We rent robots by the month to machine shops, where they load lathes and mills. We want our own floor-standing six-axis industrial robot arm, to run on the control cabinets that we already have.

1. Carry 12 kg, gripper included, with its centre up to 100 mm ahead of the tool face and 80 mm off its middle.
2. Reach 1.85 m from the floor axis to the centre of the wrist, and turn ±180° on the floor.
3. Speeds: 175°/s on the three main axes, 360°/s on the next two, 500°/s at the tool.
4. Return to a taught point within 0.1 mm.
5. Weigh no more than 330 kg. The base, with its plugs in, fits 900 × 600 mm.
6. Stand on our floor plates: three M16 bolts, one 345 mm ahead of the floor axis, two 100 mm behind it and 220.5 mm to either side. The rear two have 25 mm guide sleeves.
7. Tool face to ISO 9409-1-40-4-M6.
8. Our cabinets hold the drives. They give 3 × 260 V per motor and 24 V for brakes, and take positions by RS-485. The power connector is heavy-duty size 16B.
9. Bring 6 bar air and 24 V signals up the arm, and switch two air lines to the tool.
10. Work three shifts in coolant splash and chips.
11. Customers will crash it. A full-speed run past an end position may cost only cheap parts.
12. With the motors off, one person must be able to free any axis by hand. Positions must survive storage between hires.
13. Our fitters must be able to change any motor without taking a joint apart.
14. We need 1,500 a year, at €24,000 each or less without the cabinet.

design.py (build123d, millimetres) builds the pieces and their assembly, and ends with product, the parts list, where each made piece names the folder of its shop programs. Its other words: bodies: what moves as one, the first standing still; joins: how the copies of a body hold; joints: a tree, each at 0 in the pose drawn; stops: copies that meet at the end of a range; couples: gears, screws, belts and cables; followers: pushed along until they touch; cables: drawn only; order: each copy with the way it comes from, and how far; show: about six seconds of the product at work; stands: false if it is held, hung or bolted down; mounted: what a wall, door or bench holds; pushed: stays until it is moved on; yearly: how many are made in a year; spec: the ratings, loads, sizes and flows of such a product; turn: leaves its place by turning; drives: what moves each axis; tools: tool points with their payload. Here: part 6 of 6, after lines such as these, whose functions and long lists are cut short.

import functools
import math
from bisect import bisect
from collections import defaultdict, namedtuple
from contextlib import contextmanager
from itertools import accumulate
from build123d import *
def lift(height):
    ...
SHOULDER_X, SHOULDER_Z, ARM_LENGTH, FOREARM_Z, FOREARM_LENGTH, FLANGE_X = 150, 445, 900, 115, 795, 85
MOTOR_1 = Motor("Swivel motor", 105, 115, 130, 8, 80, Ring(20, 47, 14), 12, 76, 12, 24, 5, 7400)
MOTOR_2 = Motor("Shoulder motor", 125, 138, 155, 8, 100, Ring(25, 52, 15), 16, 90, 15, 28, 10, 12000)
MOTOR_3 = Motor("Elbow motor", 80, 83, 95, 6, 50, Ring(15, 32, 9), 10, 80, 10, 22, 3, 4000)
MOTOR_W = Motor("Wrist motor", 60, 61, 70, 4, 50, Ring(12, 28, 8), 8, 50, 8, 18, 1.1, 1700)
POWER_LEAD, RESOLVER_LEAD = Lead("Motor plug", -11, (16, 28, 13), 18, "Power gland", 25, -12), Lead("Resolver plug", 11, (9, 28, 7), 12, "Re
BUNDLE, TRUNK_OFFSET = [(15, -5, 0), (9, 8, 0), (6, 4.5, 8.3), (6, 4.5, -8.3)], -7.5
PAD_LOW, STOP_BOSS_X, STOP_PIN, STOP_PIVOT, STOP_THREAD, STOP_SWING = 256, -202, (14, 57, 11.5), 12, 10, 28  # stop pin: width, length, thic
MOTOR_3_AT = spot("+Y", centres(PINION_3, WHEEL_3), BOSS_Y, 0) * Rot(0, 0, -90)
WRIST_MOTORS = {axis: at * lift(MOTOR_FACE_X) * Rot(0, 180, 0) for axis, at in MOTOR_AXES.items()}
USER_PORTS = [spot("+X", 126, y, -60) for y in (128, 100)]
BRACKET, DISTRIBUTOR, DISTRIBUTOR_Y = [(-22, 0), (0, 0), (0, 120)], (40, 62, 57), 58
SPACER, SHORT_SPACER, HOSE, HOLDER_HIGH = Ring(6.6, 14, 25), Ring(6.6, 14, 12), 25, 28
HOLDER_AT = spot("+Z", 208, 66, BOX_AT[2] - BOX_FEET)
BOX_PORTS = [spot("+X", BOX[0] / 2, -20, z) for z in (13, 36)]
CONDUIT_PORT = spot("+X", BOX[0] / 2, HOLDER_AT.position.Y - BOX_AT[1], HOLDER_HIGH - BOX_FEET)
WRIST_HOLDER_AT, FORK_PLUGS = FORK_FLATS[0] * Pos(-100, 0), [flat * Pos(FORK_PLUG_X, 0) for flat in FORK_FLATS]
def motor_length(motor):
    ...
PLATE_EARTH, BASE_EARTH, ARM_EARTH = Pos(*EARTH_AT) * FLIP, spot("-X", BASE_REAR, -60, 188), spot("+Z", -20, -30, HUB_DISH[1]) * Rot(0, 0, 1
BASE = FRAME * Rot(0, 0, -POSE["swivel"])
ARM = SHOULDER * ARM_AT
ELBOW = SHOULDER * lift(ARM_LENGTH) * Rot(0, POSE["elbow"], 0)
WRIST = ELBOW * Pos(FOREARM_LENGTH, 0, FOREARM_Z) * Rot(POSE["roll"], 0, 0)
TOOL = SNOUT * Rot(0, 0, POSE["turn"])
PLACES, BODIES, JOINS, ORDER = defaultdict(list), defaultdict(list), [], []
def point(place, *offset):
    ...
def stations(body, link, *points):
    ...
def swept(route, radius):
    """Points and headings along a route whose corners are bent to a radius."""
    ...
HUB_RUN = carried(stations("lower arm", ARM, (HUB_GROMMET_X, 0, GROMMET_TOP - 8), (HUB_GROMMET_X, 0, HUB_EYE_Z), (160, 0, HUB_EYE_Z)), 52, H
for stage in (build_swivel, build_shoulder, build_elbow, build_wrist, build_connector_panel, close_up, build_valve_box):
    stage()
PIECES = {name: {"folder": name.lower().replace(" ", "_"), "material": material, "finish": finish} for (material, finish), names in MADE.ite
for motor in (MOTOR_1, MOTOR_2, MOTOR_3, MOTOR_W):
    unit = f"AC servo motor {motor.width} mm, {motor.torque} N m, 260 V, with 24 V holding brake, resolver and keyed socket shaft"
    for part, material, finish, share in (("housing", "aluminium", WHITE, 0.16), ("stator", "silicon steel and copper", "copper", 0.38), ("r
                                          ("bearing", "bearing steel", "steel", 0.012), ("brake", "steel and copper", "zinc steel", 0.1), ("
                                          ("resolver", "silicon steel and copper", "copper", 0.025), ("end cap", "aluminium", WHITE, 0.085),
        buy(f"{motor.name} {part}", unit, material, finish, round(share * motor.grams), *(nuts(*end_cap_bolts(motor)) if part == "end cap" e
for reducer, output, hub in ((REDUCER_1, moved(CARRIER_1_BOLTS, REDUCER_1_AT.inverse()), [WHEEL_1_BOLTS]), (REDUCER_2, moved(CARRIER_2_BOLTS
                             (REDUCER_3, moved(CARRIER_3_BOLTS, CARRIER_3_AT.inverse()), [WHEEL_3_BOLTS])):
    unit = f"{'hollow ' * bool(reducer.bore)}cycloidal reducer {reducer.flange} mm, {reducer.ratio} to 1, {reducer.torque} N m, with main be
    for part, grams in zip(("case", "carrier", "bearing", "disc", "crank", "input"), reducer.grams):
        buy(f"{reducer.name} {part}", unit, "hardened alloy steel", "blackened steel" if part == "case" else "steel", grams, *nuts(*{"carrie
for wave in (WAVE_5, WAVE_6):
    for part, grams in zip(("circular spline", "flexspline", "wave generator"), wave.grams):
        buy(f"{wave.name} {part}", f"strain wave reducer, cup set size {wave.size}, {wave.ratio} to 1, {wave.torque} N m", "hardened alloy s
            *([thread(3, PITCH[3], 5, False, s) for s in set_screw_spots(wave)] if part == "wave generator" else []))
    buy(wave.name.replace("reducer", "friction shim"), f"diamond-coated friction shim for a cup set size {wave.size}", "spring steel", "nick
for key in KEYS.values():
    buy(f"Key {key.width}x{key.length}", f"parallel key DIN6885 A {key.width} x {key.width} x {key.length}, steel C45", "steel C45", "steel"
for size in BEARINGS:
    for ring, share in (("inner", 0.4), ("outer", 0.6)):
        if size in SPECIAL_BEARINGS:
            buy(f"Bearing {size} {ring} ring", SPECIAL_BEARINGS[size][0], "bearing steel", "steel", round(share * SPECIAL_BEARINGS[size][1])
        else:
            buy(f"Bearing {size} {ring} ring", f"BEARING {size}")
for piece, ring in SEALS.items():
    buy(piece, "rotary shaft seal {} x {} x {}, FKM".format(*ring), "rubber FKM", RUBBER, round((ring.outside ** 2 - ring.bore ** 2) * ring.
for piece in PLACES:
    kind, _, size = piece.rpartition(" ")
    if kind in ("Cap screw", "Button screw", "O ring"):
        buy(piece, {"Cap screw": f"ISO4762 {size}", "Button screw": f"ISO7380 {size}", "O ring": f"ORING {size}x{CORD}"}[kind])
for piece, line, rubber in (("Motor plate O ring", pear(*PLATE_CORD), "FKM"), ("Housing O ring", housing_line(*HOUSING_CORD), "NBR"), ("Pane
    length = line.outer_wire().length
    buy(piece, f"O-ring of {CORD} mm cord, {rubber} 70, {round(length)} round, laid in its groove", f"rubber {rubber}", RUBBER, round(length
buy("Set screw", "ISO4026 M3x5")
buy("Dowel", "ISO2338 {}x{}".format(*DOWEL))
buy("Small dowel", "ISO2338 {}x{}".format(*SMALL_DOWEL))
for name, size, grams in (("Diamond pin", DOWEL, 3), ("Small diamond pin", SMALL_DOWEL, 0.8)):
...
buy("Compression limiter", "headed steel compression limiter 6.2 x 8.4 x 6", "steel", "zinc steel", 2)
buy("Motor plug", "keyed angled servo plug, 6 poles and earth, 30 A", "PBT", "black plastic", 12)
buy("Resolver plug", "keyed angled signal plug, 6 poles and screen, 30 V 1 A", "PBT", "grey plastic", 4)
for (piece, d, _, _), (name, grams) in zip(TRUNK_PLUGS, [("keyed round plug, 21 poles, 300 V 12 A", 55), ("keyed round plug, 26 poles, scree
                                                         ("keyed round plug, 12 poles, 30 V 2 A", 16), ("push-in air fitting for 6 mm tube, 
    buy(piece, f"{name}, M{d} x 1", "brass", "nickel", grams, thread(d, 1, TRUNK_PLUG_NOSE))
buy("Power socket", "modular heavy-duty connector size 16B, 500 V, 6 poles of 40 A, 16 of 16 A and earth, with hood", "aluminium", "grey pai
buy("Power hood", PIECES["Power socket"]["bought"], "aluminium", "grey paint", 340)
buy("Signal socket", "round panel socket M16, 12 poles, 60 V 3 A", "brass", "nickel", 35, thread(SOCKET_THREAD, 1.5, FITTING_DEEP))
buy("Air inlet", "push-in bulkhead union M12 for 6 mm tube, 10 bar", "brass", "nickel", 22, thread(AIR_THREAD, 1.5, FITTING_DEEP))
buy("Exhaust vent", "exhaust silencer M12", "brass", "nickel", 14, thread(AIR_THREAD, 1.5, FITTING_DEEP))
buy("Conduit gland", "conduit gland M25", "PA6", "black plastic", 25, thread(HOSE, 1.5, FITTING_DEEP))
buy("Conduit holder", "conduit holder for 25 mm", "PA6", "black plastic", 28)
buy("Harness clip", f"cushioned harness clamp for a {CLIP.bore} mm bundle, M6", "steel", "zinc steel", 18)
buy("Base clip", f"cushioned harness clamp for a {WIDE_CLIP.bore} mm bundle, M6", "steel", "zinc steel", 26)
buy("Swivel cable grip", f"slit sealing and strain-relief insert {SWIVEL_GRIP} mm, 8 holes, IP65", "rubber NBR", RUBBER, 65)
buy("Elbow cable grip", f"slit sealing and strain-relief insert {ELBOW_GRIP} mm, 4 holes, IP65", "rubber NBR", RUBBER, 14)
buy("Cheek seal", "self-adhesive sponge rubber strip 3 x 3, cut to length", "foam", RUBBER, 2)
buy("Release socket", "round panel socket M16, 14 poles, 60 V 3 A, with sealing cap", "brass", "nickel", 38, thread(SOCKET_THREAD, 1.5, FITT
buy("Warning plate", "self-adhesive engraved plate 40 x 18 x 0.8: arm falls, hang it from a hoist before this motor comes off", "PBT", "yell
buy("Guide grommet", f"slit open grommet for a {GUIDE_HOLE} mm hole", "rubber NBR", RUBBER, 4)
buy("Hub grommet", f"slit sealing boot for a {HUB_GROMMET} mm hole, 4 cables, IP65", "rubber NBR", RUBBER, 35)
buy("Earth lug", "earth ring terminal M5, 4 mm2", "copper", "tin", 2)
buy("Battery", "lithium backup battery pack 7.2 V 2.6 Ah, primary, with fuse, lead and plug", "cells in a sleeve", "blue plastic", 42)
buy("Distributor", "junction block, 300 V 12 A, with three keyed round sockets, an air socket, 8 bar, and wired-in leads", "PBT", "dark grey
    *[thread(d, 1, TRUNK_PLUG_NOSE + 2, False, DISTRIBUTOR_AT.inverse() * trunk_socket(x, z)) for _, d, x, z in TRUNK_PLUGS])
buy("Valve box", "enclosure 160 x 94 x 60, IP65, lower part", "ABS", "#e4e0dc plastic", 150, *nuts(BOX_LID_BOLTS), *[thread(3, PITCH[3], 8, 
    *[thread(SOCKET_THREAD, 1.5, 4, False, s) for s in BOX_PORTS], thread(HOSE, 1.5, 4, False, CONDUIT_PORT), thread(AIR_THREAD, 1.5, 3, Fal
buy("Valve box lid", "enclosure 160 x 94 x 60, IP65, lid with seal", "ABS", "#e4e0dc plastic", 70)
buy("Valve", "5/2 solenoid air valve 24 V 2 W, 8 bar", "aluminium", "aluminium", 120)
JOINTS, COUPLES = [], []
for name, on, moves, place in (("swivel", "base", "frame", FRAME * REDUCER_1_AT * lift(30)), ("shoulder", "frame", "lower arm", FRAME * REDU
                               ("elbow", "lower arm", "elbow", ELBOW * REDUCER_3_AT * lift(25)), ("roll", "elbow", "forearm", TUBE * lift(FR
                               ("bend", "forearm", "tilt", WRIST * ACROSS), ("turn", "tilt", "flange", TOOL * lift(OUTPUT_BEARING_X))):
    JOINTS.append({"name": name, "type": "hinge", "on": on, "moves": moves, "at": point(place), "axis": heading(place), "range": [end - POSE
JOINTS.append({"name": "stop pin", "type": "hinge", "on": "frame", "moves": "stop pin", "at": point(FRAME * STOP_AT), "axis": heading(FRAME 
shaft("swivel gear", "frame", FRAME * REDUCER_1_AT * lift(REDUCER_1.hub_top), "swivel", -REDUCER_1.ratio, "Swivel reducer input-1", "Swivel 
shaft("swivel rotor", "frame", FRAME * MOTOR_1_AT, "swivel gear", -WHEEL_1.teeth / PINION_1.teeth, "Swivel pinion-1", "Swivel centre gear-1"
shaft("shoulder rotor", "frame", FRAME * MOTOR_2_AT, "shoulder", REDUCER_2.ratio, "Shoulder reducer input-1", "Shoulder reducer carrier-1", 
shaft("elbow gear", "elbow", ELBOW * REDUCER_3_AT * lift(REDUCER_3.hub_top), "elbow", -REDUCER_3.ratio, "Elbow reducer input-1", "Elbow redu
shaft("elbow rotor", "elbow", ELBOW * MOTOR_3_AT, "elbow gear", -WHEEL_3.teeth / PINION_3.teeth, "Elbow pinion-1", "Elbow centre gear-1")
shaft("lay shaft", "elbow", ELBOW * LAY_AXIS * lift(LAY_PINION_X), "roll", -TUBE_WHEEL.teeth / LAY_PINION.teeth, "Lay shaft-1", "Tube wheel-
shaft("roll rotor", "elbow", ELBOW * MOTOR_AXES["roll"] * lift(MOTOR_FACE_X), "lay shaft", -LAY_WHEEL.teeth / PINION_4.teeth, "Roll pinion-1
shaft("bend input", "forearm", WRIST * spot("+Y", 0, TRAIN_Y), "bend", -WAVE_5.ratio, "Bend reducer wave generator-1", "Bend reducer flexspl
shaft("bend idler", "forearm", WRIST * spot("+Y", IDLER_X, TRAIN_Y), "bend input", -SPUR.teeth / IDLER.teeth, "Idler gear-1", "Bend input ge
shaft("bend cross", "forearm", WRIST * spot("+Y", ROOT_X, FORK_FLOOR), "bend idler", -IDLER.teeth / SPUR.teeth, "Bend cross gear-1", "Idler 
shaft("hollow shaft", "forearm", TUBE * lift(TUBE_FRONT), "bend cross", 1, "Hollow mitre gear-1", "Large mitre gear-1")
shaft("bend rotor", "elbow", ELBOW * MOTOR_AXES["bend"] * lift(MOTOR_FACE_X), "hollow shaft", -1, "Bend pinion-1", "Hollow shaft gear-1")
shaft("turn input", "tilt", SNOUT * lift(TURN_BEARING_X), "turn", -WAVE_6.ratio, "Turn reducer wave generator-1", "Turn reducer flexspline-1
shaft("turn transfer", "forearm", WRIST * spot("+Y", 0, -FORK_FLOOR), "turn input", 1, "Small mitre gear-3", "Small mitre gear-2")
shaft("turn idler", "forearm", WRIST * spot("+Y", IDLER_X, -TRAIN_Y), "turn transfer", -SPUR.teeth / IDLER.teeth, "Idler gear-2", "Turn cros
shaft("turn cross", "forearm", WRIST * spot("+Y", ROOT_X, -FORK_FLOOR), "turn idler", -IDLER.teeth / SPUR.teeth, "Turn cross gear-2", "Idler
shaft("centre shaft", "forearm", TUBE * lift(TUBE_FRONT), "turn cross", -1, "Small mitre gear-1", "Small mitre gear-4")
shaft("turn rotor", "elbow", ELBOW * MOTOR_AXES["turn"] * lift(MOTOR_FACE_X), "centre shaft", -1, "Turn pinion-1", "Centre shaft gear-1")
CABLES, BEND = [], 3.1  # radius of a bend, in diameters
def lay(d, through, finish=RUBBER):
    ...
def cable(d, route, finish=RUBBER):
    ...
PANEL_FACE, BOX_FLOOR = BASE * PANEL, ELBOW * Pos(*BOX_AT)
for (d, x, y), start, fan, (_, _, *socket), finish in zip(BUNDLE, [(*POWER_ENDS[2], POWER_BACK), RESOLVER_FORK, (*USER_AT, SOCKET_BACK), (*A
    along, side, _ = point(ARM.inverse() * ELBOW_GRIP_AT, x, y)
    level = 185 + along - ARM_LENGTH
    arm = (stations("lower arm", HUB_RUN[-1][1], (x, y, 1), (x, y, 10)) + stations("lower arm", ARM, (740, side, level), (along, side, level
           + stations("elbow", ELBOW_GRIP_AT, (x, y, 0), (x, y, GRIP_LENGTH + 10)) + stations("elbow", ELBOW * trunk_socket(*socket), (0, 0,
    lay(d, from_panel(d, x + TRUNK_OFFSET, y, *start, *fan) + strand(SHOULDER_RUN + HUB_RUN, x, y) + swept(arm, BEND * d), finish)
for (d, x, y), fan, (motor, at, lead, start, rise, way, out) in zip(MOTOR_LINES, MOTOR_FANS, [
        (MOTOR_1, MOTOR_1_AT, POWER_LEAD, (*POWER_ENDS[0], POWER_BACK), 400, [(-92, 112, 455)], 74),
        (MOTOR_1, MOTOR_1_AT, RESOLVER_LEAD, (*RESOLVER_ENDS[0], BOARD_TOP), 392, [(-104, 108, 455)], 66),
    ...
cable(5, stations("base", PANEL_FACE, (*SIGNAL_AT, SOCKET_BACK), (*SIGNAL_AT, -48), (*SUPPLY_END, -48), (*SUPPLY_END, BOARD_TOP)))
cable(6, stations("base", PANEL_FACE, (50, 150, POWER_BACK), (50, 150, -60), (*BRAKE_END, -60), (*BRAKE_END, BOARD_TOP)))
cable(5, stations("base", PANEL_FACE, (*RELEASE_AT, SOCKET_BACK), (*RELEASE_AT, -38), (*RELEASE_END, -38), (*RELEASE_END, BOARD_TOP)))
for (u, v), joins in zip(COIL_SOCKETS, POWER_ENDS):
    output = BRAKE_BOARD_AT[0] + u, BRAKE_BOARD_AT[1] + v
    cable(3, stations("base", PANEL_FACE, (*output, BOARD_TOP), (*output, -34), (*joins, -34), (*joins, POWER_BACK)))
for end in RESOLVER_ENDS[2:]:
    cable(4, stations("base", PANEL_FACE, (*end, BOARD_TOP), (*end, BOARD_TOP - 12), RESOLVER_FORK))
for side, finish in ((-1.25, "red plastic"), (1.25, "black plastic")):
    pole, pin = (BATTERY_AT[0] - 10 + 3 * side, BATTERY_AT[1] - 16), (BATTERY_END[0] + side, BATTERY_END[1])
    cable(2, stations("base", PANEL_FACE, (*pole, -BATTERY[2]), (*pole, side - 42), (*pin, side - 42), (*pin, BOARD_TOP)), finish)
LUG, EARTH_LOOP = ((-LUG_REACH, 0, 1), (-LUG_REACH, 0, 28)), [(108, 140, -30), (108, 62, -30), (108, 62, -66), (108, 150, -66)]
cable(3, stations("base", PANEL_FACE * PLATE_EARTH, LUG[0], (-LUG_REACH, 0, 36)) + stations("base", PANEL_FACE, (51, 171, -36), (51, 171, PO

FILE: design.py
cable(3, stations("base", PANEL_FACE * PLATE_EARTH, *LUG) + stations("base", PANEL_FACE, *EARTH_LOOP) + stations("base", BASE * BASE_EARTH, *LUG[::-1]), "green plastic")
cable(3, stations("lower arm", ARM * ARM_EARTH, *LUG) + stations("lower arm", HUB_RUN[-2][1], BUNDLE[0][1:]), "green plastic")

# From the distributor to motors 3 to 6
BLOCK_TOP, BLOCK_END = DISTRIBUTOR[1] / 2, DISTRIBUTOR_Y + DISTRIBUTOR[0] / 2
for lead, elbow_d, wrist_d in ((POWER_LEAD, 8, 7), (RESOLVER_LEAD, 4, 4)):
    _, length, high = lead.size
    entry = [(lead.x, -length / 2 - reach, high / 2 + 0.5) for reach in (86, 34, 20, 0)]
    cable(elbow_d, stations("elbow", ELBOW, (-26, BLOCK_END, lead.x), (-26, 126, lead.x)) + stations("elbow", ELBOW * MOTOR_3_AT * lift(motor_length(MOTOR_3)), entry[1], entry[3]))
    for axis, x in (("bend", -36), ("roll", -22), ("turn", -8)):
        y = DISTRIBUTOR_Y - lead.x
        cable(wrist_d, stations("elbow", ELBOW, (x, y, BLOCK_TOP), (x, y, BLOCK_TOP + 22))
              + stations("elbow", ELBOW * WRIST_MOTORS[axis] * lift(motor_length(MOTOR_W)), entry[0 if axis == "roll" else 2], entry[3]))

# User signals and air, from the distributor out through the housing and round to the valve
for port, inlet, y, beside, end in zip(USER_PORTS, BOX_PORTS[::-1], (DISTRIBUTOR_Y + 10, DISTRIBUTOR_Y - 10), (0, 7), ((-25, -20, 36), (30, -20, 13))):
    (_, out, low), (_, across_box, high) = port.position, inlet.position
    cable(6, stations("elbow", ELBOW, (-20, y, -BLOCK_TOP), (-20, y, low), (70, out, low), (192 + beside, out, low), (172 + beside, 158, 0), (112 + beside, 182, 82), (111 + beside, 164, 154),
                      (136 + beside, 132, 226), (168 + beside, 118, 272), (186 + beside, 96, 322))
          + stations("elbow", BOX_FLOOR, (152 + 2 * beside, across_box, 88), (152 + 2 * beside, across_box, high), end), "grey plastic")

# The valve's two outlets go on to the tool inside the yellow conduit, which hangs in a loose turn with length enough for the roll
for y, side in ((-7, 3), (-13, -3)):
    cable(4, stations("elbow", BOX_FLOOR, (30, y, 21), (42, y, 21)) + stations("elbow", BOX_FLOOR * CONDUIT_PORT, (side, 0, -18), (side, 0, 30)), "blue plastic")
lay(HOSE, swept(stations("elbow", BOX_FLOOR * CONDUIT_PORT, (0, 0, 8)) + stations("elbow", ELBOW * HOLDER_AT, (59, 0, HOLDER_HIGH))
                + stations("elbow", ELBOW, (393, 224, 110), (561, 198, 72), (490, 84, 168), (534, 24, 310))
                + stations("forearm", WRIST * WRIST_HOLDER_AT, (-47, 0, HOLDER_HIGH), (14, 0, HOLDER_HIGH)), BEND * HOSE), "yellow plastic")


def drive(joint, motor, number, rated, peak, speed, **more):
    return {"joint": joint, "by": [f"{motor.name} stator-{number}", f"{motor.name} rotor-{number}"], "rated": rated, "peak": peak, "speed": speed, "brake": True, **more}


product = {
    "name": "Six-axis industrial robot, 12 kg, 1.85 m",
    "yearly": 1500,
    "pieces": PIECES,
    "bodies": dict(BODIES),
    "joins": JOINS,
    "joints": JOINTS,
    "couples": COUPLES,
    "followers": [{"joint": "stop pin", "between": ["Stop pin-1", "Stop bar-1"], "pushed": True}],
    "stops": [{"joint": "stop pin", "at": at, "between": ["Stop pin-1", "Frame-1"]} for at in (-STOP_SWING, STOP_SWING)],
    "drives": [drive("swivel", MOTOR_1, 1, 500, 1500, 175), drive("shoulder", MOTOR_2, 1, 1160, 2800, 175), drive("elbow", MOTOR_3, 1, 295, 850, 175), drive("roll", MOTOR_W, 1, 60, 110, 360),
               drive("bend", MOTOR_W, 2, 34, 74, 360, **{"with": "roll"}), drive("turn", MOTOR_W, 3, 16, 34, 500, **{"with": "bend"})],  # the turn's drive also moves with the roll
    "tools": [{"on": "Tool flange-1", "at": point(TOOL, 0, 0, FLANGE_X), "payload_kg": 12}],
    # Rails, all from the cabinet, whose two stop channels open the drive contactors and the brakes' release line:
    #   motors, 3 x 260 V from six drives, by the power socket (40 or 16 A a pole); rated and peak: axis 1 7 and 20 A, axis 2 12 and 30 A, axis 3 4 and 12 A, axes 4 to 6 3 and 5 A each
    #   brakes, 24 V 3 A behind the cabinet's 4 A fuse, by the power socket to the brake release board, where the release line feeds each coil by a diode;
    #     the standing 24 V, which a stop leaves on, reaches a coil only through two transistors in series, that of the enable button and that of the axis's own.
    #     The check line reads the rail between them: 12 V with the brakes shut, and 24 or 0 V if either has shorted, when the cabinet refuses to start.
    #     The buttons are on the hand-held box, which plugs into the release socket and can feed the standing 24 V from its own battery, by a diode
    #   measuring, 24 V 0.3 A and RS-485, by the first signal socket to the measurement board, which reads all six resolvers at once,
    #     to 16 bits, 16 000 times a second; the 7.2 V battery keeps its counts
    #   user, 24 V 2 A, by the second signal socket to the valve; air at 6 bar by the air inlet
    # Motors 1 and 2: an 11 mm screened cable each (4 x 1.5 mm2 and a brake pair), and a 5 mm one from the resolver to inputs 1 and 2.
    # Motors 3 to 6: the 15 mm trunk (4 x 1 and 9 x 0.5 mm2, four brake pairs), the distributor, and a lead of 8 mm (4 x 1 mm2 and a pair) or 7 mm
    # (4 x 0.5 mm2 and a pair) each; their resolvers by 4 mm leads and the 9 mm trunk to inputs 3 to 6. All that twist are rated for 360 degrees a metre.
    "cables": CABLES,
    # The harness is drawn in with its plugs on, the thickest line first, before its grips, glands and clips are closed. The three reducers and the elbow's bath are then filled with oil, and the wrist's root,
    # cheeks and tilting body with fluid grease, each by its own plugs. The metal joints of the grease rooms (shaft carrier, bend hub, cartridges, wrist covers, bearing cap) take flange sealant
    "order": ORDER,
    "show": [{"move": {"shoulder": 16, "elbow": -6, "bend": -10}, "seconds": 1},
             {"move": {"shoulder": -15, "elbow": -5, "bend": 20}, "seconds": 0.8},
             {"move": {"swivel": -110, "shoulder": -10, "elbow": -15, "roll": -50, "bend": -20}, "seconds": 1.3},
             {"move": {"shoulder": 20, "elbow": -45, "roll": 0, "bend": -65}, "seconds": 0.9},
             {"move": {"bend": -105, "turn": 180}, "seconds": 0.7},
             {"move": {"swivel": 0, "shoulder": 0, "elbow": 0, "bend": 0, "turn": 0}, "seconds": 1.5}],
    "stands": False,
    "mounted": ["Base-1"],
    "spec": {"grams": 285500, "mates": [["Tool flange-1", "PCD 40"]]},
}
